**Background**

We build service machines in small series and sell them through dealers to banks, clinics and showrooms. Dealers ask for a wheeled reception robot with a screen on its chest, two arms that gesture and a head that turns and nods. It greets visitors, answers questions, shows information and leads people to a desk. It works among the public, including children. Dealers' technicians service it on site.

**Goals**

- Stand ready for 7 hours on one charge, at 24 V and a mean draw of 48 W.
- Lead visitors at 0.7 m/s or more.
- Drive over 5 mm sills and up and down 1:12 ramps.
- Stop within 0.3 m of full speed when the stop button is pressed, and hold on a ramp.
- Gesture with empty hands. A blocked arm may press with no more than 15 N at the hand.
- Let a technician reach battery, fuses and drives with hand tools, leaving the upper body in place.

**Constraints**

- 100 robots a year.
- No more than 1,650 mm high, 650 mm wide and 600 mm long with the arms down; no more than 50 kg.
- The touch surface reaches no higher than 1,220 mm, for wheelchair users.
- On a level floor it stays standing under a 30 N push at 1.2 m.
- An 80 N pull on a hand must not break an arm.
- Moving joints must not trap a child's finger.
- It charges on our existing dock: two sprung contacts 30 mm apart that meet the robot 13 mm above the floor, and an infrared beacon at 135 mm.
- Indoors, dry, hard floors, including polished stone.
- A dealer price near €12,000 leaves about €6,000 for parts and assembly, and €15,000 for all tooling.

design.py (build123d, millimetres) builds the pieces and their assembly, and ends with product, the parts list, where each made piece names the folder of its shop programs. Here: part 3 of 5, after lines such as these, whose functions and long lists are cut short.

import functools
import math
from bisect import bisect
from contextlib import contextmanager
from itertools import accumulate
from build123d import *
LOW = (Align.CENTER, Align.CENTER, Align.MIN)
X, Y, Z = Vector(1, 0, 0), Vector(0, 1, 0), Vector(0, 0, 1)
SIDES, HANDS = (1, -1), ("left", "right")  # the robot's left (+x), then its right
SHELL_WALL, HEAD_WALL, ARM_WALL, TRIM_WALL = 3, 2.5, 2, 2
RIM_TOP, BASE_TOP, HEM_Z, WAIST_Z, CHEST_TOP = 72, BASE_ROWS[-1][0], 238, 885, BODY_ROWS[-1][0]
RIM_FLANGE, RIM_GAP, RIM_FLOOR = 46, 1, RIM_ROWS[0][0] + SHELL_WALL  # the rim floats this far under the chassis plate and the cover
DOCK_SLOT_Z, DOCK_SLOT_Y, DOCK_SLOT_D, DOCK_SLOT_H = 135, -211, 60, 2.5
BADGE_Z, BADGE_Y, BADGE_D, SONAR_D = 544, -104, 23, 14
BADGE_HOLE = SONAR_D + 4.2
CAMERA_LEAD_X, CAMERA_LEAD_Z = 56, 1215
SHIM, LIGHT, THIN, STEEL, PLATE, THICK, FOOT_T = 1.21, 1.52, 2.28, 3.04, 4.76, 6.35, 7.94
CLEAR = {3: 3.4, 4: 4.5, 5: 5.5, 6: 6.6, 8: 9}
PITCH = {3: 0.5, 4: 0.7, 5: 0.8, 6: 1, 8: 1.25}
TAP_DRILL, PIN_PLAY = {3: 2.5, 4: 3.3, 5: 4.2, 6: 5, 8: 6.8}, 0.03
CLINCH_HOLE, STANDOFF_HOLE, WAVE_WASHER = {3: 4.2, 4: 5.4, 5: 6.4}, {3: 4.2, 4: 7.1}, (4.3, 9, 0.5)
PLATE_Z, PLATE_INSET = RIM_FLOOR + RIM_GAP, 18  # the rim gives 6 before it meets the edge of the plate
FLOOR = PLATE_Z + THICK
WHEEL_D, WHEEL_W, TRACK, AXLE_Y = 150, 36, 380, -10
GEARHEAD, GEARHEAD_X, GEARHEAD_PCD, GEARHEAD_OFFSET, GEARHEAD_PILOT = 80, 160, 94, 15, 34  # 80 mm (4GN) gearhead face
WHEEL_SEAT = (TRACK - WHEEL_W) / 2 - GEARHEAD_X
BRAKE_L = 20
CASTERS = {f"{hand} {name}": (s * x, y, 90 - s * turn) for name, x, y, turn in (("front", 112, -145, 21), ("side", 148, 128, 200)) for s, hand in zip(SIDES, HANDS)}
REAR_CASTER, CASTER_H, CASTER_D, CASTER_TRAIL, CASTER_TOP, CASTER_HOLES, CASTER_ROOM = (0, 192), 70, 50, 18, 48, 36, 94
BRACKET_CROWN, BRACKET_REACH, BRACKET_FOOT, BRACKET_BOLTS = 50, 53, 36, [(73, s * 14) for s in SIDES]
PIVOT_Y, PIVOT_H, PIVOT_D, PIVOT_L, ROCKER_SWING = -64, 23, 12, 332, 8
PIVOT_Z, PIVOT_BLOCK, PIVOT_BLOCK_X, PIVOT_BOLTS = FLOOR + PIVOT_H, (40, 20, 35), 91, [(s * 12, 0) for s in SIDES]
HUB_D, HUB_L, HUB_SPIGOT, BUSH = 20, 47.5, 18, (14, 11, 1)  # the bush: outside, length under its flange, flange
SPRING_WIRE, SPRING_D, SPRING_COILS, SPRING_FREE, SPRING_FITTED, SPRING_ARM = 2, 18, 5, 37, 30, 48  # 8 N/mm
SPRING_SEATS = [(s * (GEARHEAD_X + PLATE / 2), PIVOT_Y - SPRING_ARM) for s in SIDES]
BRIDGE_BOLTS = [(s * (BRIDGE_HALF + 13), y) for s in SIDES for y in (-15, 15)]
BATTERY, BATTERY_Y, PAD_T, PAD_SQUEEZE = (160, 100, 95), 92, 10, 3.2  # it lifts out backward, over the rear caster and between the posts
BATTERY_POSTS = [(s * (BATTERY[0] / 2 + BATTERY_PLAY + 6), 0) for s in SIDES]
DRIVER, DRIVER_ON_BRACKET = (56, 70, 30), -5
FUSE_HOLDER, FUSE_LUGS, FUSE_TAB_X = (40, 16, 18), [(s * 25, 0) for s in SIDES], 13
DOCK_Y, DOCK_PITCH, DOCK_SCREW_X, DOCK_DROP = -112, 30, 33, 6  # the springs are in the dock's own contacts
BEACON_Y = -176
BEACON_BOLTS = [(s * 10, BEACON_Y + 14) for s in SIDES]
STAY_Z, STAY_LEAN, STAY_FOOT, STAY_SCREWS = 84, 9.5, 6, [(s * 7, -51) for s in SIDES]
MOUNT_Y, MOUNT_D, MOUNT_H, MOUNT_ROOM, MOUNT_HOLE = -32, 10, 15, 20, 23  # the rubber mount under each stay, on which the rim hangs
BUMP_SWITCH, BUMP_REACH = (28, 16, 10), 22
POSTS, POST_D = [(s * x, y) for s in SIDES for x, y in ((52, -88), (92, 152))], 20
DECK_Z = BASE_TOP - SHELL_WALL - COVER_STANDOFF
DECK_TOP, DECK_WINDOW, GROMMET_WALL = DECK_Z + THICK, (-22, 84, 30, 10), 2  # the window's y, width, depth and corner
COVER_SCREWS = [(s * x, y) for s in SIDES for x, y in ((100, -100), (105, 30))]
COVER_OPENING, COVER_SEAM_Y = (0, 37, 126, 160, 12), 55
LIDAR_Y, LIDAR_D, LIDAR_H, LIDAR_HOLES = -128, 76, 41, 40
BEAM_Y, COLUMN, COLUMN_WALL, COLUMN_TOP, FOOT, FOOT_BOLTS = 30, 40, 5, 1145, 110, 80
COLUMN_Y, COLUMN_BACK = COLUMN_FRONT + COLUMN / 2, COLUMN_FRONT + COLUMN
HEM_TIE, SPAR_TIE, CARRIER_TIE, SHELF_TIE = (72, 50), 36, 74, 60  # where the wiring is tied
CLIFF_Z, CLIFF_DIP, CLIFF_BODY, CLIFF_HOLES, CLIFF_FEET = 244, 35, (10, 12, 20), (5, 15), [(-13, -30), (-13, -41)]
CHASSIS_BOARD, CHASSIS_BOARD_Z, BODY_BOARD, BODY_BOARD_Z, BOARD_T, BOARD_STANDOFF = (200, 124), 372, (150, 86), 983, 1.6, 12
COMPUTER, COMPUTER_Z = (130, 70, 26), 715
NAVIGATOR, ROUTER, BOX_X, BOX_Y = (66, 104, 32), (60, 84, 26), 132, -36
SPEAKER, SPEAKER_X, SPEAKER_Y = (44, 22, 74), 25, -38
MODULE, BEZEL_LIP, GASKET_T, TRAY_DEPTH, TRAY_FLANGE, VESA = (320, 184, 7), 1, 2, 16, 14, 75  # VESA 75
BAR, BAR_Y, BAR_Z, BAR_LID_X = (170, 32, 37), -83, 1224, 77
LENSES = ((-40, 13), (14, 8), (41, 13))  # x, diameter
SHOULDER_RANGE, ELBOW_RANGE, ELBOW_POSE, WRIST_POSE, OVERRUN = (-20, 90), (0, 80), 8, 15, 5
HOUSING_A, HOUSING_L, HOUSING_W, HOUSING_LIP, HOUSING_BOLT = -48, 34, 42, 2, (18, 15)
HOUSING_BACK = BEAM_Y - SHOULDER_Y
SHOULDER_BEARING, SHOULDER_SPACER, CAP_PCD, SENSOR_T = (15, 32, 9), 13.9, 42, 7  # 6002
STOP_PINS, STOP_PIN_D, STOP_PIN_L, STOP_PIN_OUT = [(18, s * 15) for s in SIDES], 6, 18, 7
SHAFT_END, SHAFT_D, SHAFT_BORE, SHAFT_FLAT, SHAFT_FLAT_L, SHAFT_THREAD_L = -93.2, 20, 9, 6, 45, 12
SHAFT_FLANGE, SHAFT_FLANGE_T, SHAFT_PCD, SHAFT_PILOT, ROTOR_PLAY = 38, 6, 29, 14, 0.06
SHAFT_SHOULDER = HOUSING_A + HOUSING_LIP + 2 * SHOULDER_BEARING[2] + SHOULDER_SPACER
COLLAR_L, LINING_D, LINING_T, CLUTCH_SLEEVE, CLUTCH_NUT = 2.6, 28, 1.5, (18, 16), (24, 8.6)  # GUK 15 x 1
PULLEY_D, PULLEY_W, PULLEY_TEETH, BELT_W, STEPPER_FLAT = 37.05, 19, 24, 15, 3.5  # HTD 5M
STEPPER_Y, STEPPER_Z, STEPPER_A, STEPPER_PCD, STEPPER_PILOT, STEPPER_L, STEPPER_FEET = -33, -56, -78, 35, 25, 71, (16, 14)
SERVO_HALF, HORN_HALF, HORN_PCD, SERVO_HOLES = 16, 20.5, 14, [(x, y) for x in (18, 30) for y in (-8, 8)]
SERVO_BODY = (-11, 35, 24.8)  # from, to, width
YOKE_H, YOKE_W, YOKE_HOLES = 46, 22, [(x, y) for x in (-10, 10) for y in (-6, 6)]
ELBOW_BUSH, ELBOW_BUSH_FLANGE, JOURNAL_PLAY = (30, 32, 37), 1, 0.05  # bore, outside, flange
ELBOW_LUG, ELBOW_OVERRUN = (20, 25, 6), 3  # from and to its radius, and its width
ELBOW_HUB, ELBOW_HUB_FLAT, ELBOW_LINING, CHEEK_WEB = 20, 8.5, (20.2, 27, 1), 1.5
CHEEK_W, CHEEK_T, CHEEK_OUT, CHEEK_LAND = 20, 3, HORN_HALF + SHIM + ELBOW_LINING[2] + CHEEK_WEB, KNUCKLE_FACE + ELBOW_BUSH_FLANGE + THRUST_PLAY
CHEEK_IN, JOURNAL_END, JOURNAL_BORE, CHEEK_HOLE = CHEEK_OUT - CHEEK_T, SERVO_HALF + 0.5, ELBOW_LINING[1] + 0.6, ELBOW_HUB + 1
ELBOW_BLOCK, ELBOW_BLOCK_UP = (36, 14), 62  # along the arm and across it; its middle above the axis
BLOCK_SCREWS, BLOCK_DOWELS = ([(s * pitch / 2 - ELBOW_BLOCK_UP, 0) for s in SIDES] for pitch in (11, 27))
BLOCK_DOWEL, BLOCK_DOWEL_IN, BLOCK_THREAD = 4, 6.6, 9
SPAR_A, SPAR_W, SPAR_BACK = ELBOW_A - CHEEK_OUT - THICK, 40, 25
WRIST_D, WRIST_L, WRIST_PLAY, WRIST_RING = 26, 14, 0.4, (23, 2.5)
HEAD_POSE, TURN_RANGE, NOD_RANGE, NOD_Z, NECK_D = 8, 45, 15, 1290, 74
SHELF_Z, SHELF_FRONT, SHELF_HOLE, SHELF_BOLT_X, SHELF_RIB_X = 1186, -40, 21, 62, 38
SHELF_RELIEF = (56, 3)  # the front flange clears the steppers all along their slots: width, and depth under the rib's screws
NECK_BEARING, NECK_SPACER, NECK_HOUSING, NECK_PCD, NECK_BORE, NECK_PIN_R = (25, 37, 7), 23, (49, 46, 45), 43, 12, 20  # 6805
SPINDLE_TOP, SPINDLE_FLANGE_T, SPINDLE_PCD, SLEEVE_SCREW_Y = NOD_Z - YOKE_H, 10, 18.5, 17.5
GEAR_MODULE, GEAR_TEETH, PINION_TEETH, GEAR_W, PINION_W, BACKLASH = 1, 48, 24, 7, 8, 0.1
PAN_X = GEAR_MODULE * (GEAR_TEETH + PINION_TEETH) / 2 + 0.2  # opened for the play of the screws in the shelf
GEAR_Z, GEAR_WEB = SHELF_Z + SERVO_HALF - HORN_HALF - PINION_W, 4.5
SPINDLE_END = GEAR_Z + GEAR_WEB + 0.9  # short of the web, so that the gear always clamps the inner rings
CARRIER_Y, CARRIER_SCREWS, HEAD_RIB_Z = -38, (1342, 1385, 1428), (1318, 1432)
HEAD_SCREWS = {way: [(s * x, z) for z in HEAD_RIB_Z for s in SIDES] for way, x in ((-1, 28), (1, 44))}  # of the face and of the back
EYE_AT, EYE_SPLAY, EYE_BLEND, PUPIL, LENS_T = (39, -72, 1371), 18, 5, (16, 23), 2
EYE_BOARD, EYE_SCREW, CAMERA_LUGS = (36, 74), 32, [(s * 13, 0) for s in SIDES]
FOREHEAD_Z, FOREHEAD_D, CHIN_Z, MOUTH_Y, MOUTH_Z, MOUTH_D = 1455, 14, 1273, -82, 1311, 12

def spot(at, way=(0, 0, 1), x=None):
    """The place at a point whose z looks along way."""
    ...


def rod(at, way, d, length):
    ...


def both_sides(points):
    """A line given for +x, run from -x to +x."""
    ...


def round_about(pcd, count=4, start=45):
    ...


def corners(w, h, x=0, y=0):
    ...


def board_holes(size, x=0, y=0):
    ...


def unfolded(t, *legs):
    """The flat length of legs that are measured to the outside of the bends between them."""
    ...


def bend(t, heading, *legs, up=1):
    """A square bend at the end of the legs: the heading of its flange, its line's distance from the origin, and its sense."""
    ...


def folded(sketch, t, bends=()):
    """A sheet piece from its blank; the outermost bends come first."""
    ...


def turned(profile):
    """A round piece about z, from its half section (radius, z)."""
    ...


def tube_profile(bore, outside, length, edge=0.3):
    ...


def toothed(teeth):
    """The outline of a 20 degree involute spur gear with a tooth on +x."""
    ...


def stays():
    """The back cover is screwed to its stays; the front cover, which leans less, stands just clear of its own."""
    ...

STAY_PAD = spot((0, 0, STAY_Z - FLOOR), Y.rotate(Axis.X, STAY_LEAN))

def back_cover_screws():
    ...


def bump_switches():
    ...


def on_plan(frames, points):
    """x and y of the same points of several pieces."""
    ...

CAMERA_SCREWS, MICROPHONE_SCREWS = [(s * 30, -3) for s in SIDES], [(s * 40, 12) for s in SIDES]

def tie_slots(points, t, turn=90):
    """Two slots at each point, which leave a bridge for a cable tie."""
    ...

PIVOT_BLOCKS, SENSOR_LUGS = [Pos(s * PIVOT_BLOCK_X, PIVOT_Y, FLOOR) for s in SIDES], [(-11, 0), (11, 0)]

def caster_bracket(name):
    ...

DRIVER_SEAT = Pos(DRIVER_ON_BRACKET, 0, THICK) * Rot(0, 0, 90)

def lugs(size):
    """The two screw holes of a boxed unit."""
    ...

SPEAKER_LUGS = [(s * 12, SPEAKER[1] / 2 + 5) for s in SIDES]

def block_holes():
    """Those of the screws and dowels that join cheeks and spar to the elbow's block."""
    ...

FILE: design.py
def blank_neck_shelf():
    rear, front = (unfolded(STEEL, outside, SHELF_HOLE) for outside in (BEAM_Y, -SHELF_FRONT))
    with BuildSketch() as blank:
        with Locations((0, (rear - front) / 2)):
            RectangleRounded(2 * SHELF_BOLT_X + 20, rear + front + 14, 4)
        Circle(16.5, mode=Mode.SUBTRACT)
        with Locations((PAN_X, 0)):
            Circle(11, mode=Mode.SUBTRACT)
        with Locations(*round_about(NECK_PCD), *[(PAN_X + x, y) for x, y in SERVO_HOLES]):
            Circle(CLEAR[3] / 2, mode=Mode.SUBTRACT)
        with Locations(*[(s * SHELF_BOLT_X, rear) for s in SIDES]):
            Circle(CLINCH_HOLE[4] / 2, mode=Mode.SUBTRACT)
        with Locations(*[(s * SHELF_RIB_X, -front) for s in SIDES]):
            Circle(CLEAR[4] / 2 + 0.3, mode=Mode.SUBTRACT)
        with Locations(*[(s * SHELF_RIB_X, rear + 5) for s in SIDES]):  # the way in for those two screws
            SlotCenterToCenter(10, 9, rotation=90, mode=Mode.SUBTRACT)
        with Locations((0, -front - SHELF_RELIEF[1])):
            RectangleRounded(SHELF_RELIEF[0], SHELF_HOLE, 3, align=(Align.CENTER, Align.MAX), mode=Mode.SUBTRACT)
        add(tie_slots([(s * SHELF_TIE, 2 - front) for s in SIDES], STEEL), mode=Mode.SUBTRACT)
    return blank.sketch, STEEL, [bend(STEEL, 90, BEAM_Y, up=-1), bend(STEEL, 270, -SHELF_FRONT, up=-1)]


def make_neck_shelf():
    return folded(*blank_neck_shelf())


def blank_head_carrier():
    """An angle on the side of the nod servo; y runs up from the nod axis."""
    out = lambda depth: unfolded(THIN, SERVO_HALF + THIN, depth)
    low, top = 13.5, CARRIER_SCREWS[-1] + 9 - NOD_Z
    with BuildSketch() as blank:
        Polygon((-SERVO_HALF, low), (out(12.5 - CARRIER_Y), low), (out(12.5 - CARRIER_Y), 38), (out(18), 70), (out(18), top), (-SERVO_HALF, top), align=None)
        fillet(blank.vertices(), 3)
        with Locations(*[(out(y - CARRIER_Y), x) for x, y in SERVO_HOLES], *[(0, z - NOD_Z) for z in CARRIER_SCREWS]):
            Circle(CLEAR[3] / 2, mode=Mode.SUBTRACT)
        add(tie_slots([(0, CARRIER_TIE)], THIN), mode=Mode.SUBTRACT)
    return blank.sketch, THIN, [bend(THIN, 0, SERVO_HALF + THIN)]


def make_head_carrier():
    return folded(*blank_head_carrier())


EYE_BOARDS = [(s * (EYE_AT[0] - 4), EYE_AT[2]) for s in SIDES]
EYE_STANDOFFS, CAMERA_STANDOFFS = [(x, z + s * EYE_SCREW) for x, z in EYE_BOARDS for s in SIDES], [(x, FOREHEAD_Z) for x, _ in CAMERA_LUGS]


def blank_face_plate():
    """In x and z."""
    with BuildSketch() as blank:
        Polygon(*both_sides([(22, FOREHEAD_Z + 10), (53, HEAD_RIB_Z[1] + 8), (53, HEAD_RIB_Z[0] - 9)]), align=None)
        fillet(blank.vertices(), 6)
        with Locations(*EYE_STANDOFFS, *CAMERA_STANDOFFS, *[(0, z) for z in CARRIER_SCREWS]):
            Circle(CLINCH_HOLE[3] / 2, mode=Mode.SUBTRACT)
        with Locations(*HEAD_SCREWS[-1]):
            Circle(CLEAR[4] / 2, mode=Mode.SUBTRACT)
        with Locations(*HEAD_SCREWS[1]):
            Circle(CLINCH_HOLE[4] / 2, mode=Mode.SUBTRACT)
        with Locations(*EYE_BOARDS):
            RectangleRounded(22, 44, 6, mode=Mode.SUBTRACT)
        with Locations((0, FOREHEAD_Z - 1), (0, NOD_Z + CARRIER_TIE)):
            RectangleRounded(13, 12, 2, mode=Mode.SUBTRACT)
    return blank.sketch, THIN


def make_face_plate():
    return folded(*blank_face_plate())


# ---------------------------------------------------------------- turned and milled pieces
POST_SIZES = {  # diameter, length, thread, its depth
    "Deck post": (POST_D, DECK_Z - FLOOR, 8, 24), "Battery post": (12, PAD_T - PAD_SQUEEZE + BATTERY[2], 5, 10)}


def make_post(name):
    d, length, size, depth = POST_SIZES[name]
    with BuildPart() as post:
        Cylinder(d / 2, length, align=LOW)
        chamfer(post.edges().filter_by(GeomType.CIRCLE), 0.5)
        add([tapped((0, 0, 0), (0, 0, 1), size, depth), tapped((0, 0, length), (0, 0, -1), size, depth)], mode=Mode.SUBTRACT)
    return post.part


def drilled_depth(size, thread):
    return thread + 3 * PITCH[size]


def tapped(at, way, size, thread):
    """A blind tapped hole with the drilled room and the drill's point under it."""
    r, deep = TAP_DRILL[size] / 2, drilled_depth(size, thread)
    return turned([(0, 0), (size / 2, 0), (size / 2, thread), (r, thread), (r, deep), (0, deep + 0.6 * r)]).moved(spot(at, way))


def reamed(at, way, d, depth):
    """A blind pin hole, likewise, with play for retaining compound."""
    r, seat = d / 2 - 0.1, (d + PIN_PLAY) / 2
    return turned([(0, 0), (seat, 0), (seat, depth), (r, depth), (r, depth + 0.6), (0, depth + 0.6 + 0.6 * r)]).moved(spot(at, way))


def rocker_hub_profile(bore=BUSH[0]):
    """z is measured outward from the rocker's inner face."""
    r, mouth, body, spigot = bore / 2, BUSH[0] / 2 + 0.4, HUB_D / 2, HUB_SPIGOT / 2
    return [(mouth, -HUB_L), (body - 0.4, -HUB_L), (body, 0.4 - HUB_L), (body, 0), (spigot, 0), (spigot, PLATE - 0.4), (spigot - 0.4, PLATE),
            (mouth, PLATE), (r, PLATE - mouth + r), (r, mouth - r - HUB_L)]


def make_rocker_hub():
    return turned(rocker_hub_profile())


def make_wheel_spring():
    return make_ring(SPRING_D - 2 * SPRING_WIRE, SPRING_D, 0, SPRING_FITTED)


PIVOT_THREADS = [((x, y, 0), (0, 0, 1), 5, 11) for x, y in PIVOT_BOLTS]


def make_pivot_block():
    length, _, height = PIVOT_BLOCK
    with BuildPart() as block:
        Box(*PIVOT_BLOCK, align=LOW)
        add(rod((-length / 2, 0, PIVOT_H), X, PIVOT_D + PIN_PLAY, length), mode=Mode.SUBTRACT)
        chamfer(block.edges().filter_by(GeomType.CIRCLE), 0.5)
        add([rod((0, 0, height), -Z, 5, height - PIVOT_H), *(tapped(*hole) for hole in PIVOT_THREADS)], mode=Mode.SUBTRACT)
    return block.part


def shoulder_housing_holes():
    """Mouth, direction, size and depth of its threads, and of its two pin holes."""
    threads = [((x, y, HOUSING_L), (0, 0, -1), 3, 8) for x, y in round_about(CAP_PCD)]
    threads += [((HOUSING_BACK, v * HOUSING_BOLT[1], HOUSING_BOLT[0]), (-1, 0, 0), 5, 9) for v in SIDES]
    return threads, [((x, y, 0), (0, 0, 1), STOP_PIN_D, STOP_PIN_L - STOP_PIN_OUT) for x, y in STOP_PINS]


def make_shoulder_housing():
    threads, pins = shoulder_housing_holes()
    with BuildPart() as housing:
        with Locations((HOUSING_BACK, 0, 0)):
            Box(HOUSING_BACK + HOUSING_W / 2, HOUSING_W, HOUSING_L, align=(Align.MAX, Align.CENTER, Align.MIN))
        fillet(housing.edges().filter_by(Axis.Z).group_by(Axis.X)[0], 5)
        lip, seat = SHOULDER_BEARING[1] / 2 - 2, SHOULDER_BEARING[1] / 2
        add(turned([(0, 0), (lip, 0), (lip, HOUSING_LIP), (seat, HOUSING_LIP), (seat, HOUSING_L - 0.5), (seat + 0.5, HOUSING_L), (0, HOUSING_L)]), mode=Mode.SUBTRACT)
        add([tapped(*hole) for hole in threads] + [reamed(*hole) for hole in pins], mode=Mode.SUBTRACT)
    return housing.part

def shoulder_shaft_profile():
    """z is measured outward from the shoulder seam."""
    bore, seat, neck, flange, pilot, back = SHAFT_BORE / 2, SHOULDER_BEARING[0] / 2, SHAFT_D / 2, SHAFT_FLANGE / 2, SHAFT_PILOT / 2, SPAR_A - SHAFT_FLANGE_T
    return [(bore + 0.5, SHAFT_END), (seat - 0.8, SHAFT_END), (seat, SHAFT_END + 0.8), (seat, SHAFT_SHOULDER), (neck - 0.4, SHAFT_SHOULDER), (neck, SHAFT_SHOULDER + 0.4), (neck, back),
            (flange - 0.5, back), (flange, back + 0.5), (flange, SPAR_A - 0.5), (flange - 0.5, SPAR_A), (pilot, SPAR_A), (pilot, SPAR_A + 1.6), (pilot - 0.4, SPAR_A + 2),
            (bore + 0.5, SPAR_A + 2), (bore, SPAR_A + 1.5), (bore, SHAFT_END + 0.5)]


def make_shoulder_shaft():
    with BuildPart() as shaft:
        add(turned(shoulder_shaft_profile()))
        with Locations((0, 0, SHAFT_END)), PolarLocations(SHAFT_FLAT, 2):
            Box(5, 20, SHAFT_FLAT_L, align=(Align.MIN, Align.CENTER, Align.MIN), mode=Mode.SUBTRACT)
        with Locations(*[(x, y, SPAR_A) for x, y in round_about(SHAFT_PCD)]):
            Hole(2, SHAFT_FLANGE_T)
    return shaft.part


def cheek_outlines():
    """Those of the whole cheek, of its thrust land and of its stop lug; x runs down the arm."""
    near, far, wide = ELBOW_LUG
    with BuildSketch() as lug:
        with Locations((-far, 0)):
            Rectangle(far - near, wide, align=(Align.MIN, Align.CENTER))
    outlines = []
    for length, width, blend in ((ELBOW_BLOCK_UP + ELBOW_BLOCK[0] / 2, CHEEK_W, 3.3), (far, wide, 2.5)):
        with BuildSketch() as outline:
            Circle(ELBOW_BUSH[2] / 2)
            Rectangle(length, width, align=(Align.MAX, Align.CENTER))
            fillet(outline.vertices().group_by(Axis.X)[1], blend)
            if width == CHEEK_W:
                fillet(outline.vertices().group_by(Axis.X)[0], 6)
        outlines.append(outline.sketch)
    return *outlines, lug.sketch


def make_elbow_cheek():
    """Two of these and the block make the upper arm's fork. The outer one's web is the plate that the clutch grips."""
    journal, bore, hole, web = (ELBOW_BUSH[0] - JOURNAL_PLAY) / 2, JOURNAL_BORE / 2, CHEEK_HOLE / 2, CHEEK_OUT - CHEEK_WEB
    with BuildPart() as cheek:
        for outline, start in zip(cheek_outlines(), (CHEEK_IN, CHEEK_LAND, JOURNAL_END)):
            extrude(Plane.XY.offset(start) * outline, CHEEK_OUT - start, dir=(0, 0, 1))
        add(turned([(0, JOURNAL_END), (journal - 0.4, JOURNAL_END), (journal, JOURNAL_END + 0.4), (journal, CHEEK_LAND), (0, CHEEK_LAND)]))
        add(turned([(0, 0), (bore, 0), (bore, web), (hole, web), (hole, CHEEK_OUT), (0, CHEEK_OUT)]), mode=Mode.SUBTRACT)
        extrude(block_holes(), CHEEK_OUT, dir=(0, 0, 1), mode=Mode.SUBTRACT)
    return cheek.part


BLOCK_TIE_HOLES = [(-ELBOW_BLOCK_UP, -ELBOW_BLOCK[1] / 2, s * 4) for s in SIDES]


def make_elbow_block():
    with BuildPart() as block:
        with Locations((-ELBOW_BLOCK_UP, 0)):
            Box(*ELBOW_BLOCK, 2 * CHEEK_IN)
        for s in SIDES:
            add([tapped((x, y, s * CHEEK_IN), Z * -s, 4, BLOCK_THREAD) for x, y in BLOCK_SCREWS], mode=Mode.SUBTRACT)
            add([reamed((x, y, s * CHEEK_IN), Z * -s, BLOCK_DOWEL, BLOCK_DOWEL_IN) for x, y in BLOCK_DOWELS], mode=Mode.SUBTRACT)
        add([rod(at, Y, CLEAR[3], ELBOW_BLOCK[1]) for at in BLOCK_TIE_HOLES], mode=Mode.SUBTRACT)
    return block.part


SPACERS = {  # bore, outside, length
    "Shoulder inner spacer": (15.1, 20, SHOULDER_SPACER), "Shoulder outer spacer": (28, 31.8, SHOULDER_SPACER), "Clutch collar": (15.1, 20, COLLAR_L),
    "Neck inner spacer": (25.1, 28.5, NECK_SPACER), "Neck outer spacer": (33.5, 36.8, NECK_SPACER)}


def make_spacer(name):
    return turned(tube_profile(*SPACERS[name]))


NECK_STACK = 2 * NECK_BEARING[2] + NECK_SPACER


def neck_housing_profile():
    foot, top, height = NECK_HOUSING[0] / 2, NECK_HOUSING[1] / 2, NECK_HOUSING[2]
    seat, lip = NECK_BEARING[1] / 2, NECK_BEARING[1] / 2 - 1.75
    return [(seat + 0.4, 0), (foot - 0.4, 0), (foot, 0.4), (foot, 30), (top, 31.5), (top, height - 0.4), (top - 0.4, height), (lip, height), (lip, NECK_STACK + 0.1), (seat, NECK_STACK + 0.1), (seat, 0.4)]


def neck_housing_holes():
    stop = TURN_RANGE + OVERRUN + 2 * math.degrees(math.asin(1.5 / NECK_PIN_R))
    return ([((x, y, 0), (0, 0, 1), 3, 7) for x, y in round_about(NECK_PCD)],
            [((*round_about(2 * NECK_PIN_R, 1, 180 + s * stop)[0], NECK_HOUSING[2]), (0, 0, -1), 3, 5.6) for s in SIDES])


def make_neck_housing():
    threads, pins = neck_housing_holes()
    with BuildPart() as housing:
        add(turned(neck_housing_profile()))
        add([tapped(*hole) for hole in threads] + [reamed(*hole) for hole in pins], mode=Mode.SUBTRACT)
    return housing.part


def neck_spindle_profile():
    """z is measured from the top of its flange."""
    bore, seat, flange, end, step = NECK_BORE / 2, NECK_BEARING[0] / 2, NECK_HOUSING[1] / 2, SPINDLE_END - SPINDLE_TOP, SHELF_Z + NECK_STACK - SPINDLE_TOP
    return [(bore + 0.3, end), (seat - 0.4, end), (seat, end + 0.4), (seat, step), (seat + 1.7, step), (seat + 1.7, -SPINDLE_FLANGE_T), (flange - 0.4, -SPINDLE_FLANGE_T),
            (flange, 0.4 - SPINDLE_FLANGE_T), (flange, -0.4), (flange - 0.4, 0), (bore + 0.3, 0), (bore, -0.3), (bore, end + 0.3)]


def neck_spindle_holes():
    threads = [((x, y, 0), (0, 0, -1), 3, 6) for x, y in YOKE_HOLES + [(0, s * SLEEVE_SCREW_Y) for s in SIDES]]
    threads += [((x, y, SPINDLE_END - SPINDLE_TOP), (0, 0, 1), 3, 7) for x, y in round_about(SPINDLE_PCD)]
    return threads, [((-NECK_PIN_R, 0, -SPINDLE_FLANGE_T), (0, 0, 1), 3, 5.6)]


def make_neck_spindle():
    threads, pins = neck_spindle_holes()
    with BuildPart() as spindle:
        add(turned(neck_spindle_profile()))
        add([tapped(*hole) for hole in threads] + [reamed(*hole) for hole in pins], mode=Mode.SUBTRACT)
    return spindle.part


def neck_gear_profile():
    tip, seat, top = GEAR_MODULE * (GEAR_TEETH / 2 + 1), NECK_BEARING[0] / 2 + 0.03, SHELF_Z - GEAR_Z
    return [(NECK_BORE / 2, 0), (tip, 0), (tip, GEAR_W), (14.3, GEAR_W), (14.3, top), (seat + 0.3, top), (seat, top - 0.3), (seat, GEAR_WEB), (NECK_BORE / 2, GEAR_WEB)]


def make_neck_gear():
    with BuildPart() as gear:
        extrude(toothed(GEAR_TEETH), GEAR_W, dir=(0, 0, 1))
        Cylinder(14, 2 * GEAR_W, mode=Mode.SUBTRACT)
        add(turned([(min(r, 20), z) for r, z in neck_gear_profile()]))
        with Locations(*round_about(SPINDLE_PCD)):
            Cylinder(CLEAR[3] / 2, 2 * GEAR_W, mode=Mode.SUBTRACT)
    return gear.part


def make_neck_pinion():
    with BuildPart() as pinion:
        extrude(toothed(PINION_TEETH), PINION_W, dir=(0, 0, 1))
        with Locations((0, 0, PINION_W)):
            Hole(3)
            with Locations(*round_about(HORN_PCD)):
                Hole(CLEAR[3] / 2)
    return pinion.part


DOCK_BLOCK_H = DOCK_DROP + THICK + 4
DOCK_STEM = DOCK_BLOCK_H + 0.4  # proud of the block, so that the lead's lug is clamped on metal alone


def dock_contact_profile():
    return [(0, -3), (8, -3), (9, -2), (9, 0), (4, 0), (4, DOCK_STEM - 0.5), (3.5, DOCK_STEM), (0, DOCK_STEM)]


def make_dock_contact():
    with BuildPart() as contact:
        add(turned(dock_contact_profile()))
        add(tapped((0, 0, DOCK_STEM), (0, 0, -1), 4, 9), mode=Mode.SUBTRACT)
    return contact.part


def make_dock_block():
    with BuildPart() as block:
        with BuildSketch():
            SlotCenterToCenter(DOCK_PITCH, 22)
        extrude(amount=DOCK_BLOCK_H)
        with BuildSketch(Plane.XY.offset(DOCK_BLOCK_H)):
            RectangleRounded(2 * DOCK_SCREW_X + 12, 28, 4)
            with Locations(*[(s * DOCK_SCREW_X, 0) for s in SIDES]):
                Circle(CLEAR[4] / 2, mode=Mode.SUBTRACT)
        extrude(amount=-4)
        with Locations(*[(s * DOCK_PITCH / 2, 0, DOCK_BLOCK_H) for s in SIDES]):
            Hole(4.2)
    return block.part


def badge_profile():
    bore, neck, rim = SONAR_D / 2 + 0.05, BADGE_HOLE / 2 - 0.1, BADGE_D / 2
    return [(bore, -13), (neck - 0.5, -13), (neck, -12.5), (neck, 0), (rim, 0), (rim, 1), (rim - 1.5, 2.5), (bore + 1, 2.5), (bore, 1.5)]


def make_badge():
    return turned(badge_profile())


# ---------------------------------------------------------------- circuit boards
def bare_board(size, holes):
    with BuildPart() as board:
        with BuildSketch():
            RectangleRounded(*size, BOARD_CORNER)
            with Locations(*holes):
                Circle(1.6, mode=Mode.SUBTRACT)
        extrude(amount=BOARD_T)
    return board.part


BOARD_CORNER, EYE_BOARD_HOLES = 3, [(0, s * EYE_SCREW) for s in SIDES]


def make_chassis_board():
    return bare_board(CHASSIS_BOARD, board_holes(CHASSIS_BOARD))


def make_body_board():
    return bare_board(BODY_BOARD, board_holes(BODY_BOARD))


def make_eye_board():
    return bare_board(EYE_BOARD, EYE_BOARD_HOLES)


# ---------------------------------------------------------------- standard parts
BUTTON_HEAD = {3: (5.7, 1.65, 2), 4: (7.6, 2.2, 2.5), 5: (9.5, 2.75, 3), 6: (10.5, 3.3, 4), 8: (14, 4.4, 5)}  # across, high, key


def make_screw(d, length):
    across, high, key = BUTTON_HEAD[d]
    with BuildPart() as screw:
        add(turned([(0, -length), (0.38 * d, -length), (d / 2, 0.12 * d - length), (d / 2, 0), (across / 2, 0), (across / 2, 0.2 * high), (0.41 * across, 0.62 * high), (0.62 * key, high), (0, high)]))
        with BuildSketch(Plane.XY.offset(high)):
            RegularPolygon(key / 2, 6, major_radius=False)
        extrude(amount=-0.6 * high, mode=Mode.SUBTRACT)
    return screw.part


def make_cap_screw(d, length, across, key):
    with BuildPart() as screw:
        add(turned([(0, -length), (0.38 * d, -length), (d / 2, 0.12 * d - length), (d / 2, 0), (across / 2, 0), (across / 2, 0.9 * d), (0.45 * across, d), (0, d)]))
        with BuildSketch(Plane.XY.offset(d)):
            RegularPolygon(key / 2, 6, major_radius=False)
        extrude(amount=-0.55 * d, mode=Mode.SUBTRACT)
    return screw.part


SET_SCREW_L = 8


def make_set_screw():
    with BuildPart() as screw:
        add(turned([(0, -SET_SCREW_L), (1.9, -SET_SCREW_L), (2.5, 0.6 - SET_SCREW_L), (2.5, 0), (0, 0)]))
        with BuildSketch():
            RegularPolygon(1.25, 6, major_radius=False)
        extrude(amount=-3.1, mode=Mode.SUBTRACT)
    return screw.part


def make_nut(d, flats, high, collar=0):
    with BuildPart() as nut:
        with BuildSketch():
            RegularPolygon(flats / 2, 6, major_radius=False)
        extrude(amount=high)
        Cylinder(0.46 * flats, high + collar, align=LOW)
        Cylinder(d / 2, 4 * high, mode=Mode.SUBTRACT)
    return nut.part


def make_ring(bore, outside, low, high):
    """A washer, insert, standoff, magnet or bearing ring; waves, knurls and clinching heads are left off"""
    return turned([(bore / 2, low), (outside / 2, low), (outside / 2, high), (bore / 2, high)])


def make_outer_ring(inner, outside, width):
    """With its balls and shields, which stand back from the faces."""
    bore, land, rim = inner / 2 + 0.04, outside / 2 - 2.2, outside / 2
    return turned([(bore, 0.3), (land, 0.3), (land, 0), (rim, 0), (rim, width), (land, width), (land, width - 0.3), (bore, width - 0.3)])


def make_clinch_nut(d, across, high):
    return turned([(d / 2, -0.9), (CLINCH_HOLE[d] / 2, -0.9), (CLINCH_HOLE[d] / 2, 0), (across / 2, 0), (across / 2, high), (d / 2, high)])


def make_dowel(d, length):
    return turned([(0, 0), (0.4 * d, 0), (d / 2, 0.1 * d), (d / 2, length - 0.1 * d), (0.4 * d, length), (0, length)])


def make_o_ring():
    with BuildPart() as o_ring:
        Torus(sum(WRIST_RING) / 2, WRIST_RING[1] / 2)
    return o_ring.part


# ---------------------------------------------------------------- bought units
PLUGS = {"JST PH 2": (5.8, 4.5, 4.5), "JST PH 3": (7.8, 4.5, 4.5), "JST PH 4": (9.8, 4.5, 4.5), "JST PH 5": (11.8, 4.5, 4.5), "JST PH 7": (15.8, 4.5, 4.5),
         "JST XH 2": (7.3, 5.7, 5), "JST XH 3": (9.8, 5.7, 5), "JST XH 4": (12.3, 5.7, 5), "JST VH 2": (7.9, 8.5, 7), "JST VH 3": (11.8, 8.5, 7),
         "XT60": (15.5, 8.2, 7), "USB-A": (13, 5.5, 12), "USB-C": (9, 3.4, 6.5), "RJ45": (12, 8, 7)}  # across, thick, deep
SOCKETS = {  # each unit's sockets and leads: kind, mouth, the way out, the row of pins
    "Battery": {"out": ("XT60", (-55, 14 - BATTERY[1] / 2, BATTERY[2]), Z, X), "thermistor": ("JST PH 2", (55, 14 - BATTERY[1] / 2, BATTERY[2]), Z, X)},
    "Wheel driver": {"supply": ("JST VH 2", (-14, 16, DRIVER[2]), Z, X), "bus": ("JST PH 3", (14, 16, DRIVER[2]), Z, X),
                     "phases": ("JST VH 3", (-14, -18, DRIVER[2]), Z, X), "sensors": ("JST PH 7", (14, -18, DRIVER[2]), Z, X)},
    "Wheel motor": {name: ("lead", (GEARHEAD_OFFSET + GEARHEAD / 2, 0, z), X, Z) for name, z in (("sensors", -54), ("brake", -72), ("phases", -90))},
    "Cliff sensor": {"out": ("lead", (0, -3, -CLIFF_BODY[2]), -Z.rotate(Axis.X, -CLIFF_DIP), X)},
    "Bumper switch": {"out": ("JST PH 2", (0, 0, BUMP_SWITCH[2]), Z, X)},
    "Dock receiver": {"out": ("JST PH 3", (0, 0, 9), Z, X)},
    "Lidar scanner": {"out": ("lead", (0, 0, 0), -Z, X)},
    "Front sonar": {"out": ("lead", (0, 0, -22), -Z, X)},
    "Rear sonar": {"out": ("lead", (0, 0, -14), -Z, X)},
    "Navigation computer": {"supply": ("JST XH 4", (-12, 0, NAVIGATOR[2]), Z, Y), "lidar": ("JST PH 5", (-12, 28, NAVIGATOR[2]), Z, Y), "lan": ("RJ45", (-20, -30, NAVIGATOR[2]), Z, Y)},
    "Router": {"supply": ("JST XH 2", (12, 0, ROUTER[2]), Z, Y), "lan 1": ("RJ45", (20, -30, ROUTER[2]), Z, Y), "lan 2": ("RJ45", (10, 26, ROUTER[2]), Z, Y)},
    "Interface computer": {**{name: (kind, (x, COMPUTER[1] / 2, 15), Y, X) for name, kind, x in (
        ("right speaker", "JST PH 2", -58), ("microphones", "USB-A", -42), ("head camera", "JST PH 4", -24), ("supply", "JST XH 4", -4),
        ("display", "USB-C", 23), ("depth camera", "USB-A", 42), ("left speaker", "JST PH 2", 58))}, "lan": ("RJ45", (-30, -COMPUTER[1] / 2, 13), -Y, X)},
    "Speaker": {"out": ("lead", (0, SPEAKER[1] / 2, 24), Y, X)},
    "Shoulder motor": {"out": ("JST PH 4", (21, 0, 12 - STEPPER_L), X, Y)},
    "Angle sensor": {"out": ("lead", (23, 0, 1.5), X - Z / 2, Y)},
    "Servo": {"out": ("JST XH 3", (SERVO_BODY[1], 0, 0), X, Y)},
    "Head camera": {"out": ("JST PH 4", (0, 0, -8), -Z, X)},
    "Display": {"out": ("USB-C", (0, 0, -MODULE[2] - 8), -Z, X)},
    "Depth camera": {"out": ("USB-C", (CAMERA_LEAD_X, -6, -BAR[1]), -Z, X)},
    "Microphone array": {"out": ("USB-C", (-CAMERA_LEAD_X - 2, -6, -BAR[1]), -Z, X)}}


def socket_pocket(across, thick, deep):
    """The hollow of a socket, round the blade that carries its contacts."""
    box = lambda w, t, z: Solid.make_box(w, t, deep, Plane((-w / 2, -t / 2, z)))
    return box(across + 0.4, thick + 0.4, 0) - box(across - 3, 0.8, 1.5)


def socket_pockets(piece):
    return [socket_pocket(*PLUGS[kind]).moved(spot(at, -out, row)) for kind, at, out, row in SOCKETS.get(piece, {}).values() if kind in PLUGS]


LUG_T = 2


def make_boxed_unit(piece, size, screws=()):
    """A battery, fuse holder, driver, computer or router: a case on a foot plate with screw holes."""
    with BuildPart() as unit:
        with BuildSketch():
            RectangleRounded(*size[:2], 3)
        extrude(amount=size[2])
        if screws:
            with BuildSketch():
                RectangleRounded(*(max(size[i], 2 * max(abs(at[i]) for at in screws) + 9) for i in (0, 1)), 3)
                with Locations(*screws):
                    Circle(CLEAR[3] / 2, mode=Mode.SUBTRACT)
            extrude(amount=LUG_T)
        for pocket in socket_pockets(piece):
            add(pocket, mode=Mode.SUBTRACT)
    return unit.part


def make_speaker():
    with BuildPart() as speaker:
        Box(*SPEAKER, align=LOW)
        with BuildSketch():
            with Locations((0, SPEAKER[1] / 2)):
                Rectangle(34, 19)
            with Locations(*SPEAKER_LUGS):
                Circle(CLEAR[3] / 2, mode=Mode.SUBTRACT)
        extrude(amount=LUG_T)
        with Locations(spot((0, -SPEAKER[1] / 2, SPEAKER[2] - 21), Y)):
            Cone(18, 8, 5, align=LOW, mode=Mode.SUBTRACT)
    return speaker.part


def make_wheel_motor():
    with BuildPart() as motor:
        with BuildSketch():
            with Locations((GEARHEAD_OFFSET, 0)):
                RectangleRounded(GEARHEAD, GEARHEAD, 6)
        extrude(amount=-45)
        with BuildSketch(Plane.XY.offset(-45)) as frame:
            with Locations((GEARHEAD_OFFSET, 0)):
                Rectangle(GEARHEAD, GEARHEAD)
            chamfer(frame.vertices(), 14)
        extrude(amount=-70)
        add([rod((GEARHEAD_OFFSET, 0, -115), -Z, 60, BRAKE_L), rod((GEARHEAD_OFFSET, 0, -115 - BRAKE_L), -Z, 52, 20), rod((0, 0, 0), Z, GEARHEAD_PILOT, 3)])  # brake, encoder, pilot
        add([rod((0, 0, 3), -Z, 15.1, 23), *(rod((GEARHEAD_OFFSET + x, y, 0), -Z, 5, 14) for x, y in round_about(GEARHEAD_PCD))], mode=Mode.SUBTRACT)
    return motor.part


WHEEL_SHAFT_END, KEY_L = WHEEL_SEAT + WHEEL_W - 0.5, 25


def make_wheel_key():
    with BuildPart() as key:
        with BuildSketch(Plane.YZ.offset(3.5)):
            with Locations((0, WHEEL_SEAT + 15)):
                SlotOverall(KEY_L, 4, rotation=90)
        extrude(amount=4)
    return key.part


def make_wheel_shaft():
    with BuildPart() as shaft:
        end = WHEEL_SHAFT_END
        add(turned([(0, -19.9), (7.5, -19.9), (7.5, WHEEL_SEAT), (6, WHEEL_SEAT), (6, end - 0.5), (5.5, end), (2.5, end), (2.5, end - 14), (0, end - 14)]))
        add(make_wheel_key(), mode=Mode.SUBTRACT)
    return shaft.part


TYRE_SEAT = WHEEL_D / 2 - 14


def make_wheel_hub():
    w = WHEEL_W / 2
    side = [(6.02, w), (15, w), (17, 4), (TYRE_SEAT - 6, 4), (TYRE_SEAT - 4, w), (TYRE_SEAT, w)]
    with BuildPart() as hub:
        add(turned([(r, -z) for r, z in side] + side[::-1]))
        Box(7.8, 4.02, WHEEL_W, align=(Align.MIN, Align.CENTER, Align.CENTER), mode=Mode.SUBTRACT)
        with PolarLocations(36, 6):
            Cylinder(11, WHEEL_W, mode=Mode.SUBTRACT)
    return hub.part


def make_tyre():
    with BuildPart() as tyre:
        with BuildSketch(Plane.XZ) as section:
            with Locations((TYRE_SEAT, 0)):
                Rectangle(WHEEL_D / 2 - TYRE_SEAT, WHEEL_W, align=(Align.MIN, Align.CENTER))
            fillet(section.vertices().group_by(Axis.X)[-1], 7)
            with Locations(*[(WHEEL_D / 2, s * 5) for s in SIDES]):
                Rectangle(4, 2, mode=Mode.SUBTRACT)
        revolve(axis=Axis.Z)
    return tyre.part


CASTER_PLATE, CASTER_RACE = 2.5, CASTER_H - 9


def make_caster_plate():
    with BuildPart() as plate:
        with BuildSketch(Plane.XY.offset(CASTER_H)):
            RectangleRounded(CASTER_TOP, CASTER_TOP, 5)
            with Locations(*corners(CASTER_HOLES, CASTER_HOLES)):
                Circle(CLEAR[5] / 2, mode=Mode.SUBTRACT)
        extrude(amount=-CASTER_PLATE)
        add(rod((0, 0, CASTER_RACE), Z, 34, 7))
        add(rod((0, 0, CASTER_RACE), Z, 10.1, 7), mode=Mode.SUBTRACT)
    return plate.part


def make_caster_fork():
    top, axle = CASTER_RACE - 0.1, (CASTER_TRAIL, CASTER_D / 2)
    with BuildPart() as fork:
        with BuildSketch(Plane.YZ):
            Polygon((-12, top), (-12, top - 8), (axle[0] - 5, axle[1] - 3), (axle[0] + 6, axle[1]), (14, top), align=None)
            with Locations(axle):
                Circle(7)
        extrude(amount=12.5, both=True)
        Box(20, 100, top - 5, align=LOW, mode=Mode.SUBTRACT)
        add([rod((0, 0, top), -Z, 34, 4), rod((0, 0, top), Z, 10, 7), rod((-11, *axle), X, 6, 22)])
    return fork.part


def make_caster_wheel():
    with BuildPart() as wheel:
        Cylinder(CASTER_D / 2, 19.6)
        fillet(wheel.edges().filter_by(GeomType.CIRCLE), 5)
        Cylinder(3.05, 20, mode=Mode.SUBTRACT)
    return wheel.part


def make_dock_receiver():
    """It looks along -z."""
    with BuildPart() as sensor:
        with BuildSketch():
            RectangleRounded(30, 12, 3)
            with Locations(*SENSOR_LUGS):
                Circle(CLEAR[3] / 2, mode=Mode.SUBTRACT)
        extrude(amount=LUG_T)
        Box(14, 12, 9, align=LOW)
        add(rod((0, 0, 0), -Z, 9, 4))
        add(socket_pockets("Dock receiver"), mode=Mode.SUBTRACT)
    return sensor.part


def make_cliff_sensor():
    """It looks along z."""
    with BuildPart() as sensor:
        Box(*CLIFF_BODY, align=(Align.CENTER, Align.CENTER, Align.MAX))
        add([rod((0, 0, 0), -Z, 7, 0.5), *(rod((-CLIFF_BODY[0] / 2, 0, -back), X, CLEAR[3], CLIFF_BODY[0]) for back in CLIFF_HOLES)], mode=Mode.SUBTRACT)
    return sensor.part


def make_bumper_switch():
    """Its plunger looks along y."""
    with BuildPart() as switch:
        Box(*BUMP_SWITCH, align=LOW)
        add([rod((0, 0, BUMP_SWITCH[2] / 2), Y, d, length) for d, length in ((8, BUMP_REACH - 10), (4, BUMP_REACH))])
        add([*(rod((x, y, 0), Z, CLEAR[3], BUMP_SWITCH[2]) for x, y in SENSOR_LUGS), *socket_pockets("Bumper switch")], mode=Mode.SUBTRACT)
    return switch.part


def make_rubber_mount():
    return turned([(0, 5), (2, 5), (2, 0), (MOUNT_D / 2, 0), (MOUNT_D / 2, MOUNT_H), (2, MOUNT_H), (2, MOUNT_H + 6), (0, MOUNT_H + 6)])


def make_pivot_shaft():
    r, end = PIVOT_D / 2, PIVOT_L / 2
    side = [(r, end - 0.5), (r - 0.5, end), (2.5, end), (2.5, end - 14), (0, end - 14)]
    return turned([(x, -z) for x, z in side[::-1]] + side)


def make_pivot_bush():
    (outside, length, flange), bore = BUSH, PIVOT_D / 2 + 0.03
    return turned([(bore, -length), (outside / 2, -length), (outside / 2, 0), (10, 0), (10, flange), (bore, flange)])


def make_elbow_bush():
    bore, outside, flange = (d / 2 for d in ELBOW_BUSH)
    return turned([(bore, -3), (outside - 0.3, -3), (outside, -2.5), (outside, 0), (flange, 0), (flange, ELBOW_BUSH_FLANGE), (bore, ELBOW_BUSH_FLANGE)])


def make_lidar_scanner():
    r = LIDAR_D / 2
    with BuildPart() as lidar:
        add(turned([(0, 0), (r, 0), (r, 20), (r - 2, 21), (r - 2, LIDAR_H - 3), (r - 5, LIDAR_H), (0, LIDAR_H)]))
        add([rod((x, y, 0), Z, 4, 8) for x, y in corners(LIDAR_HOLES, LIDAR_HOLES)], mode=Mode.SUBTRACT)
    return lidar.part


def make_panel_part(d, behind, nose_d, nose):
    """A switch, socket or sensor with a threaded barrel and a flange on the panel's face."""
    return turned([(0, -behind), (d / 2, -behind), (d / 2, 0), (d / 2 + 1.5, 0), (d / 2 + 1.5, 2), (nose_d / 2, 2), (nose_d / 2, nose), (0, nose)])


def make_stop_button():
    return turned([(0, -30), (10, -30), (10, -14), (11, -14), (11, 0), (14.5, 0), (14.5, 8), (10, 9), (10, 20), (20, 20), (20, 27), (16, 31), (0, 32)])


def make_display():
    with BuildPart() as display:
        with BuildSketch():
            RectangleRounded(*MODULE[:2], 3.5)
        extrude(amount=-MODULE[2])
        with Locations((0, 0, -MODULE[2] - 8)):
            Box(150, 56, 8, align=LOW)
        add(socket_pockets("Display"), mode=Mode.SUBTRACT)
    return display.part


def make_depth_camera():
    with BuildPart() as camera:
        with Locations((6, -0.5, -BAR[1])):
            Box(114, 17, BAR[1] - 3, align=LOW)
        add([rod((x, 0, -3), Z, d, 2.6) for x, d in LENSES])
        add([rod((x, y, -BAR[1]), Z, 3, 6) for x, y in CAMERA_SCREWS] + socket_pockets("Depth camera"), mode=Mode.SUBTRACT)
    return camera.part


def make_microphone_array():
    with BuildPart() as array:
        with Locations((0, 12.4, -BAR[1])):
            Box(132, 7.6, 8, align=LOW)
        with Locations((-CAMERA_LEAD_X - 2, 0, -BAR[1])):
            Box(12, 18, 8, align=LOW)
        add([rod((x, y, -BAR[1]), Z, 3, 6) for x, y in MICROPHONE_SCREWS] + socket_pockets("Microphone array"), mode=Mode.SUBTRACT)
    return array.part


def make_head_camera():
    with BuildPart() as camera:
        with BuildSketch():
            RectangleRounded(34, 16, 3)
            with Locations(*CAMERA_LUGS):
                Circle(CLEAR[3] / 2, mode=Mode.SUBTRACT)
        extrude(amount=-LUG_T)
        with Locations((0, 0, -8)):
            Box(14, 8, 8, align=LOW)
        add(rod((0, 0, 0), Z, FOREHEAD_D, 20))
        add(socket_pockets("Head camera"), mode=Mode.SUBTRACT)
    return camera.part


def make_shoulder_motor():
    with BuildPart() as motor:
        add([rod((0, 0, 0), -Z, 41.8, 31), rod((0, 0, 0), Z, STEPPER_PILOT, 2)])
        with BuildSketch(Plane.XY.offset(-31)) as frame:
            Rectangle(42, 42)  # NEMA 17
            chamfer(frame.vertices(), 4)
        extrude(amount=31 - STEPPER_L)
        add([rod((0, 0, 2), -Z, 8.1, 14), *(rod((x, y, 0), -Z, 3, 8) for x, y in round_about(STEPPER_PCD)), *socket_pockets("Shoulder motor")], mode=Mode.SUBTRACT)
    return motor.part


def make_shoulder_motor_shaft():
    with BuildPart() as shaft:
        add(rod((0, 0, -11.9), Z, 8, 31.9))  # 20 out of the face
        with Locations((STEPPER_FLAT, 0, 5)):
            Box(2, 8, 25, align=(Align.MIN, Align.CENTER, Align.MIN), mode=Mode.SUBTRACT)
    return shaft.part


def make_pulley(bore, set_screws=False):
    with BuildPart() as pulley:
        with BuildSketch():
            Circle(PULLEY_D / 2)
            with PolarLocations(PULLEY_D / 2 - 0.5, PULLEY_TEETH):
                Circle(1.55, mode=Mode.SUBTRACT)
        extrude(amount=PULLEY_W)
        if set_screws:  # only the motor's pulley has flanges, so that the belt slides onto the shoulder's, 5.5 from the beam
            add([rod((0, 0, PULLEY_W / 2), way, 5, PULLEY_D) for way in (X, Y)], mode=Mode.SUBTRACT)
            add([rod((0, 0, z), Z, 42, 1.5) for z in (0, PULLEY_W - 1.5)])
        Cylinder(bore / 2, 4 * PULLEY_W, mode=Mode.SUBTRACT)
    return pulley.part


def make_belt():  # its teeth are left off
    with BuildPart() as belt:
        with BuildSketch():
            SlotCenterToCenter(math.hypot(STEPPER_Y, STEPPER_Z), PULLEY_D + 3.4)
            SlotCenterToCenter(math.hypot(STEPPER_Y, STEPPER_Z), PULLEY_D, mode=Mode.SUBTRACT)
        extrude(amount=BELT_W / 2, both=True)
    return belt.part


def make_angle_sensor():
    with BuildPart() as sensor:
        with BuildSketch():
            Circle(23)
            with Locations(*round_about(CAP_PCD)):
                Circle(3)
                Circle(CLEAR[3] / 2, mode=Mode.SUBTRACT)
            Circle(13, mode=Mode.SUBTRACT)
        extrude(amount=SENSOR_T)
    return sensor.part


def make_disc_spring(outside, bore, t, height):
    return turned([(bore / 2, height - t), (outside / 2, 0), (outside / 2, t), (bore / 2, height)])


def make_clutch_nut():
    with BuildPart() as nut:
        with BuildSketch():
            Circle(CLUTCH_NUT[0] / 2)
            Circle(SHOULDER_BEARING[0] / 2, mode=Mode.SUBTRACT)
            with PolarLocations(CLUTCH_NUT[0] / 2, 4):
                Rectangle(3, 4, mode=Mode.SUBTRACT)
        extrude(amount=CLUTCH_NUT[1])
    return nut.part


def make_servo():
    with BuildPart() as servo:
        with BuildSketch():
            with Locations((SERVO_BODY[0], 0)):
                RectangleRounded(SERVO_BODY[1] - SERVO_BODY[0], SERVO_BODY[2], 3, align=(Align.MIN, Align.CENTER))
            Circle(3.05, mode=Mode.SUBTRACT)
        extrude(amount=SERVO_HALF, both=True)
        add([*(rod((x, y, s * SERVO_HALF), Z * -s, 3, 7) for x, y in SERVO_HOLES for s in SIDES), *socket_pockets("Servo")], mode=Mode.SUBTRACT)
    return servo.part


def make_servo_horns():
    """The driven horn and the idler horn on their shaft."""
    with BuildPart() as horns:
        Cylinder(3, 2 * HORN_HALF)
        add([rod((0, 0, s * HORN_HALF), Z * -s, 20, 4) for s in SIDES])
        with Locations(*round_about(HORN_PCD)):
            Cylinder(1.5, 2 * HORN_HALF, mode=Mode.SUBTRACT)
    return horns.part


# ---------------------------------------------------------------- assembly, in the order that it is built
places, bodies, joins, benches = {}, {"frame": []}, [], [[]]
joints, stops, springs, drives, couples, tagged = [], [], [], [], [], {}
ORIGIN = Location()
# The "press" of an insert is done hot, so that the plastic closes on its knurl; that of a clinch nut or standoff drives the sheet into its undercut
# The "glue" of a dowel, a stop plate, a clutch sleeve or a sensor's rotor is retaining compound, and that of a foam pad, strip or gasket its own adhesive backing


def place(piece, at, body="frame", tag=None):
    """Adds a copy and gives its name; a tag finds it again."""
    places.setdefault(piece, []).append(at)
    name = f"{piece}-{len(places[piece])}"
    bodies.setdefault(body, []).append(name)
    tagged[tag] = name
    return name


def step(names, way, travel):
    benches[-1].append({"put": names, "from": [round(v, 4) for v in way], "travel": travel})


def lead_in(name, *moves):
    """Fits a copy by several straight moves, which are given from its place outward."""
    benches[-1].append({"put": [name], "path": [[round(v, 3) for v in move] for move in moves]})


def put(piece, *spots, body="frame", way=None, travel=60, join=None, tag=None):
    """Fits copies, each from its own +z unless a way is given, and gives the last one's name."""
    ways = {}
    for at in spots:
        name = place(piece, at, body, tag)
        ways.setdefault(tuple(round(v, 4) + 0 for v in way or at.z_axis.direction), []).append(name)
        if join:
            joins.append([name, *join])
    for direction, names in ways.items():
        step(names, direction, travel)
    return name


def pattern(at, points, z=0, flip=False):
    """Places on a face of a piece, looking out of its top, or flipped, out of its underside."""
    return [at * Pos(x, y, z) * Rot(180 * flip, 0, 0) for x, y in points]


def screws(d, length, spots, body="frame", locked=False, travel=None):
    """Screws from M5 up carry the frame and the drives; all of those are locked."""
    put(f"Screw M{d}x{length}" + " with thread lock" * (locked or d >= 5), *spots, body=body, travel=travel or length + 4)


def cover_screws(length, spots):
    """Wave washers keep the screws tight as the plastic creeps."""
    put("Wave washer M4", *spots)
    screws(4, length, [at * Pos(0, 0, WAVE_WASHER[2]) for at in spots])


@contextmanager
def on_bench(name, way, travel, *further):
    """What is fitted inside is built aside, and then goes in as one."""
    benches.append([])
    yield
    steps = benches.pop()
    benches[-1].append({"group": name, "steps": steps})
    if further:
        lead_in(f"@{name}", way * travel, *further)
    else:
        step([f"@{name}"], way, travel)


def hinge(name, on, moves, at, axis, **more):
    joints.append({"name": name, "type": "hinge", "on": on, "moves": moves, "at": list(at.position), "axis": list(axis), **more})


def fit_caster(name, x, y, heading=0):
    at, top = Pos(x, y), Pos(x, y) * Rot(0, 0, heading)
    axle = at * spot((0, CASTER_TRAIL, CASTER_D / 2), X)
    step([place("Caster plate", top), place("Caster fork", at, f"{name} fork"), place("Caster wheel", axle, f"{name} wheel", f"{name} wheel")], -Z, 80)
    for seat in pattern(top, corners(CASTER_HOLES, CASTER_HOLES), CASTER_H - CASTER_PLATE, True):  # the fork is swivelled aside for the key
        lead_in(place("Screw M5x8 with thread lock", seat), -Z * 9, X * math.copysign(10, seat.position.X - x), -Z * 60)
    hinge(f"{name} swivel", "frame", f"{name} fork", at * Pos(0, 0, CASTER_RACE + 3), Z)
    hinge(f"{name} wheel", f"{name} fork", f"{name} wheel", axle, X)


def fit_rocker(side, hand):
    out, rocker, wheel = X * side, f"{hand} rocker", f"{hand} wheel"
    face, pivot = (spot((side * GEARHEAD_X, y, z), out, Z) for y, z in ((AXLE_Y, WHEEL_D / 2), (PIVOT_Y, PIVOT_Z)))
    middle = face * Pos(0, 0, WHEEL_SEAT + WHEEL_W / 2)
    hinge(rocker, "frame", rocker, pivot * Pos(0, 0, -HUB_L / 2), X, range=[-ROCKER_SWING, ROCKER_SWING], holds_by="load")  # the floor moves it
    with on_bench(rocker, out, 170):
        plate = put("Wheel rocker", Plane.YZ.offset(side * (GEARHEAD_X + PLATE / 2) - PLATE / 2).location, body=rocker)
        hub = put("Rocker hub", pivot, body=rocker, way=-out, join=(plate, "weld"))  # a 2.5 mm TIG fillet all round, on the inner face
        put("Pivot bush", pivot * Pos(0, 0, PLATE), pivot * Pos(0, 0, -HUB_L) * Rot(180, 0, 0), body=rocker, join=(hub, "press"))
        unit = [place("Wheel motor", face, rocker), place("Wheel motor shaft", face, wheel)]
        step(unit, -out, 90)
        screws(5, 16, pattern(face * Pos(GEARHEAD_OFFSET, 0), round_about(GEARHEAD_PCD), PLATE), rocker)
    put("Wheel washer", pivot * Pos(0, 0, PIVOT_L / 2 - GEARHEAD_X))
    screws(5, 12, [pivot * Pos(0, 0, PIVOT_L / 2 - GEARHEAD_X + 1.2)])
    put("Wheel key", face, body=wheel, way=Z, travel=10)
    step([place("Wheel hub", middle, wheel), place("Tyre", middle, wheel)], out, 50)
    put("Wheel washer", middle * Pos(0, 0, WHEEL_W / 2), body=wheel)
    screws(5, 12, [middle * Pos(0, 0, WHEEL_W / 2 + 1.2)], wheel)
    hinge(wheel, rocker, wheel, middle, X)
    stops.extend({"joint": rocker, "at": s * ROCKER_SWING, "between": [plate, other]} for s, other in zip(SIDES, (tagged[f"{hand} peg"], "Chassis plate-1")))
    drives.append({"joint": wheel, "by": unit, "rated": 4.5, "peak": 8, "speed": 600, "brake": True})

def fit_chassis():
    floor = Pos(0, 0, FLOOR)
    put("Chassis plate", Pos(0, 0, PLATE_Z))
    for name, caster in CASTERS.items():
        with on_bench(f"{name} caster", Z, 90):
            put("Caster bracket", caster_bracket(name))
            fit_caster(f"{name} caster", *caster)
    screws(5, 12, pattern(floor, on_plan(map(caster_bracket, CASTERS), BRACKET_BOLTS), THICK))
    for hand, seat in zip(HANDS, pattern(floor, SPRING_SEATS)):
        put("Cap screw M8x10 with thread lock", seat, tag=f"{hand} peg")
        springs.append({"copy": put("Wheel spring", seat), "from": ["frame", listed(seat.position)], "to": [f"{hand} rocker", listed(seat.position + Z * SPRING_FITTED)]})
    with on_bench("running gear", Z, 160):
        put("Pivot shaft", spot((0, PIVOT_Y, PIVOT_Z), X))
        for side, hand, at in zip(SIDES, HANDS, PIVOT_BLOCKS):
            put("Pivot block", at, way=X * side, travel=110)
            put("Set screw with thread lock", at * Pos(0, 0, PIVOT_H + PIVOT_D / 2 + SET_SCREW_L))
            fit_rocker(side, hand)
    screws(5, 16, pattern(floor, on_plan(PIVOT_BLOCKS, PIVOT_BOLTS), -THICK, True))
    with on_bench("rear caster", Z, 90):
        put("Caster bridge", Pos(*REAR_CASTER, CASTER_H))
        put("Clinch nut M5", *pattern(Pos(REAR_CASTER), corners(CASTER_HOLES, CASTER_HOLES), CASTER_H + STEEL), join=("Caster bridge-1", "press"))
        fit_caster("rear caster", *REAR_CASTER)
    screws(5, 8, pattern(Pos(REAR_CASTER), BRIDGE_BOLTS, FLOOR + STEEL))
    for k, at in enumerate(stays(), 1):
        with on_bench(f"cover stay {k}", Z, 40):
            stay = put("Cover stay", at)
            seats = [at * spot((0, MOUNT_Y, RIM_FLOOR + MOUNT_H - FLOOR), -Z)] + [at * STAY_PAD] * (at.position.Y > COVER_SEAM_Y)
            put("Insert M4", *seats, join=(stay, "press"))
            put("Rubber mount", at * Pos(0, MOUNT_Y, RIM_FLOOR - FLOOR), way=-Z)
    screws(4, 12, pattern(floor, on_plan(stays(), STAY_SCREWS), STAY_FOOT), locked=True)
    put("Bumper switch", *bump_switches())
    screws(3, 16, pattern(floor, on_plan(bump_switches(), SENSOR_LUGS), BUMP_SWITCH[2]))
    block = Pos(0, DOCK_Y, PLATE_Z - DOCK_DROP)
    contacts = [(s * DOCK_PITCH / 2, 0) for s in SIDES]
    with on_bench("dock contacts", Z, 40):
        holder = put("Dock block", block)
        put("Dock contact", *pattern(block, contacts), way=-Z, travel=20, join=(holder, "glue"))
        put("Washer M4", *pattern(block, contacts, DOCK_STEM))
        screws(4, 8, pattern(block, contacts, DOCK_STEM + 1))
    screws(4, 8, pattern(block, [(s * DOCK_SCREW_X, 0) for s in SIDES], DOCK_BLOCK_H))
    receiver = spot((0, BEACON_Y + THIN, DOCK_SLOT_Z), Y, X)
    with on_bench("dock receiver", Z, 40):
        bracket = put("Receiver bracket", floor * Pos(0, BEACON_Y))
        put("Clinch nut M3", *pattern(receiver, SENSOR_LUGS, -THIN, True), join=(bracket, "press"))
        put("Dock receiver", receiver)
        screws(3, 6, pattern(receiver, SENSOR_LUGS, LUG_T))
    screws(4, 8, pattern(floor, BEACON_BOLTS, THIN))
    put("Wheel driver", *[caster_bracket(f"{hand} side") * DRIVER_SEAT for hand in HANDS])
    screws(3, 6, [at for driver in places["Wheel driver"] for at in pattern(driver, lugs(DRIVER), LUG_T)])
    tray = floor * Pos(0, BATTERY_Y)
    put("Battery tray", tray)
    put("Battery pad", tray * Pos(0, 0, THIN), join=("Battery tray-1", "glue"))
    put("Battery post", *pattern(tray, BATTERY_POSTS, THIN))
    screws(5, 16, pattern(tray, BATTERY_POSTS, -THICK, True))
    put("Deck post", *pattern(floor, POSTS))
    screws(8, 25, pattern(ORIGIN, POSTS, PLATE_Z, True))
    foot, lidar = Pos(0, COLUMN_Y, DECK_TOP), Pos(0, LIDAR_Y, DECK_TOP)
    with on_bench("deck", Z, 60):
        put("Deck", Pos(0, 0, DECK_Z))
        put("Standoff M4", *pattern(ORIGIN, COVER_SCREWS, DECK_Z), join=("Deck-1", "press"))
        put("Cable grommet", Pos(0, 0, DECK_TOP), join=("Deck-1", "glue"))
        put("Lidar scanner", lidar)
        screws(4, 12, pattern(lidar, corners(LIDAR_HOLES, LIDAR_HOLES), -THICK, True))
        with on_bench("column", Z, 60):
            put("Column foot", foot)
            put("Column", Pos(0, COLUMN_Y), join=("Column foot-1", "weld"))  # a MIG fillet all round
        screws(8, 25, pattern(foot, corners(FOOT_BOLTS, FOOT_BOLTS), FOOT_T))
        put("Lock nut M8", *pattern(foot, corners(FOOT_BOLTS, FOOT_BOLTS), -THICK, True))
    screws(8, 25, pattern(ORIGIN, POSTS, DECK_TOP))
    pack = tray * Pos(0, 0, THIN + PAD_T - PAD_SQUEEZE)
    lead_in(place("Battery", pack), Z * 41, Y * 240)
    bar = pack * Pos(0, 0, BATTERY[2])
    with on_bench("battery bar", Z, 15, X * 240):
        put("Battery bar", bar)
        put("Main fuse holder", bar * Pos(0, 0, PLATE))
        screws(3, 6, pattern(bar, FUSE_LUGS, PLATE + LUG_T))
    screws(5, 12, pattern(pack, BATTERY_POSTS, BATTERY[2] + PLATE))
    with on_bench("bumper", -Z, 90):
        rim = put("Bumper rim", ORIGIN)
        put("Bumper edge", ORIGIN, way=-Z, join=(rim, "glue"))
    cover_screws(8, pattern(ORIGIN, on_plan(stays(), [(0, MOUNT_Y)]), RIM_FLOOR - SHELL_WALL, True))
    with on_bench("base cover front", Z, 30, -Y * 320):
        cover = put("Base cover front", ORIGIN)
        for hand in HANDS:
            put(f"{hand.capitalize()} base seam strip", ORIGIN, way=-Z, travel=140, join=(cover, "glue"))
    put("Base cover back", ORIGIN, way=Y, travel=260)
    cover_screws(10, pattern(ORIGIN, COVER_SCREWS, BASE_TOP) + back_cover_screws())
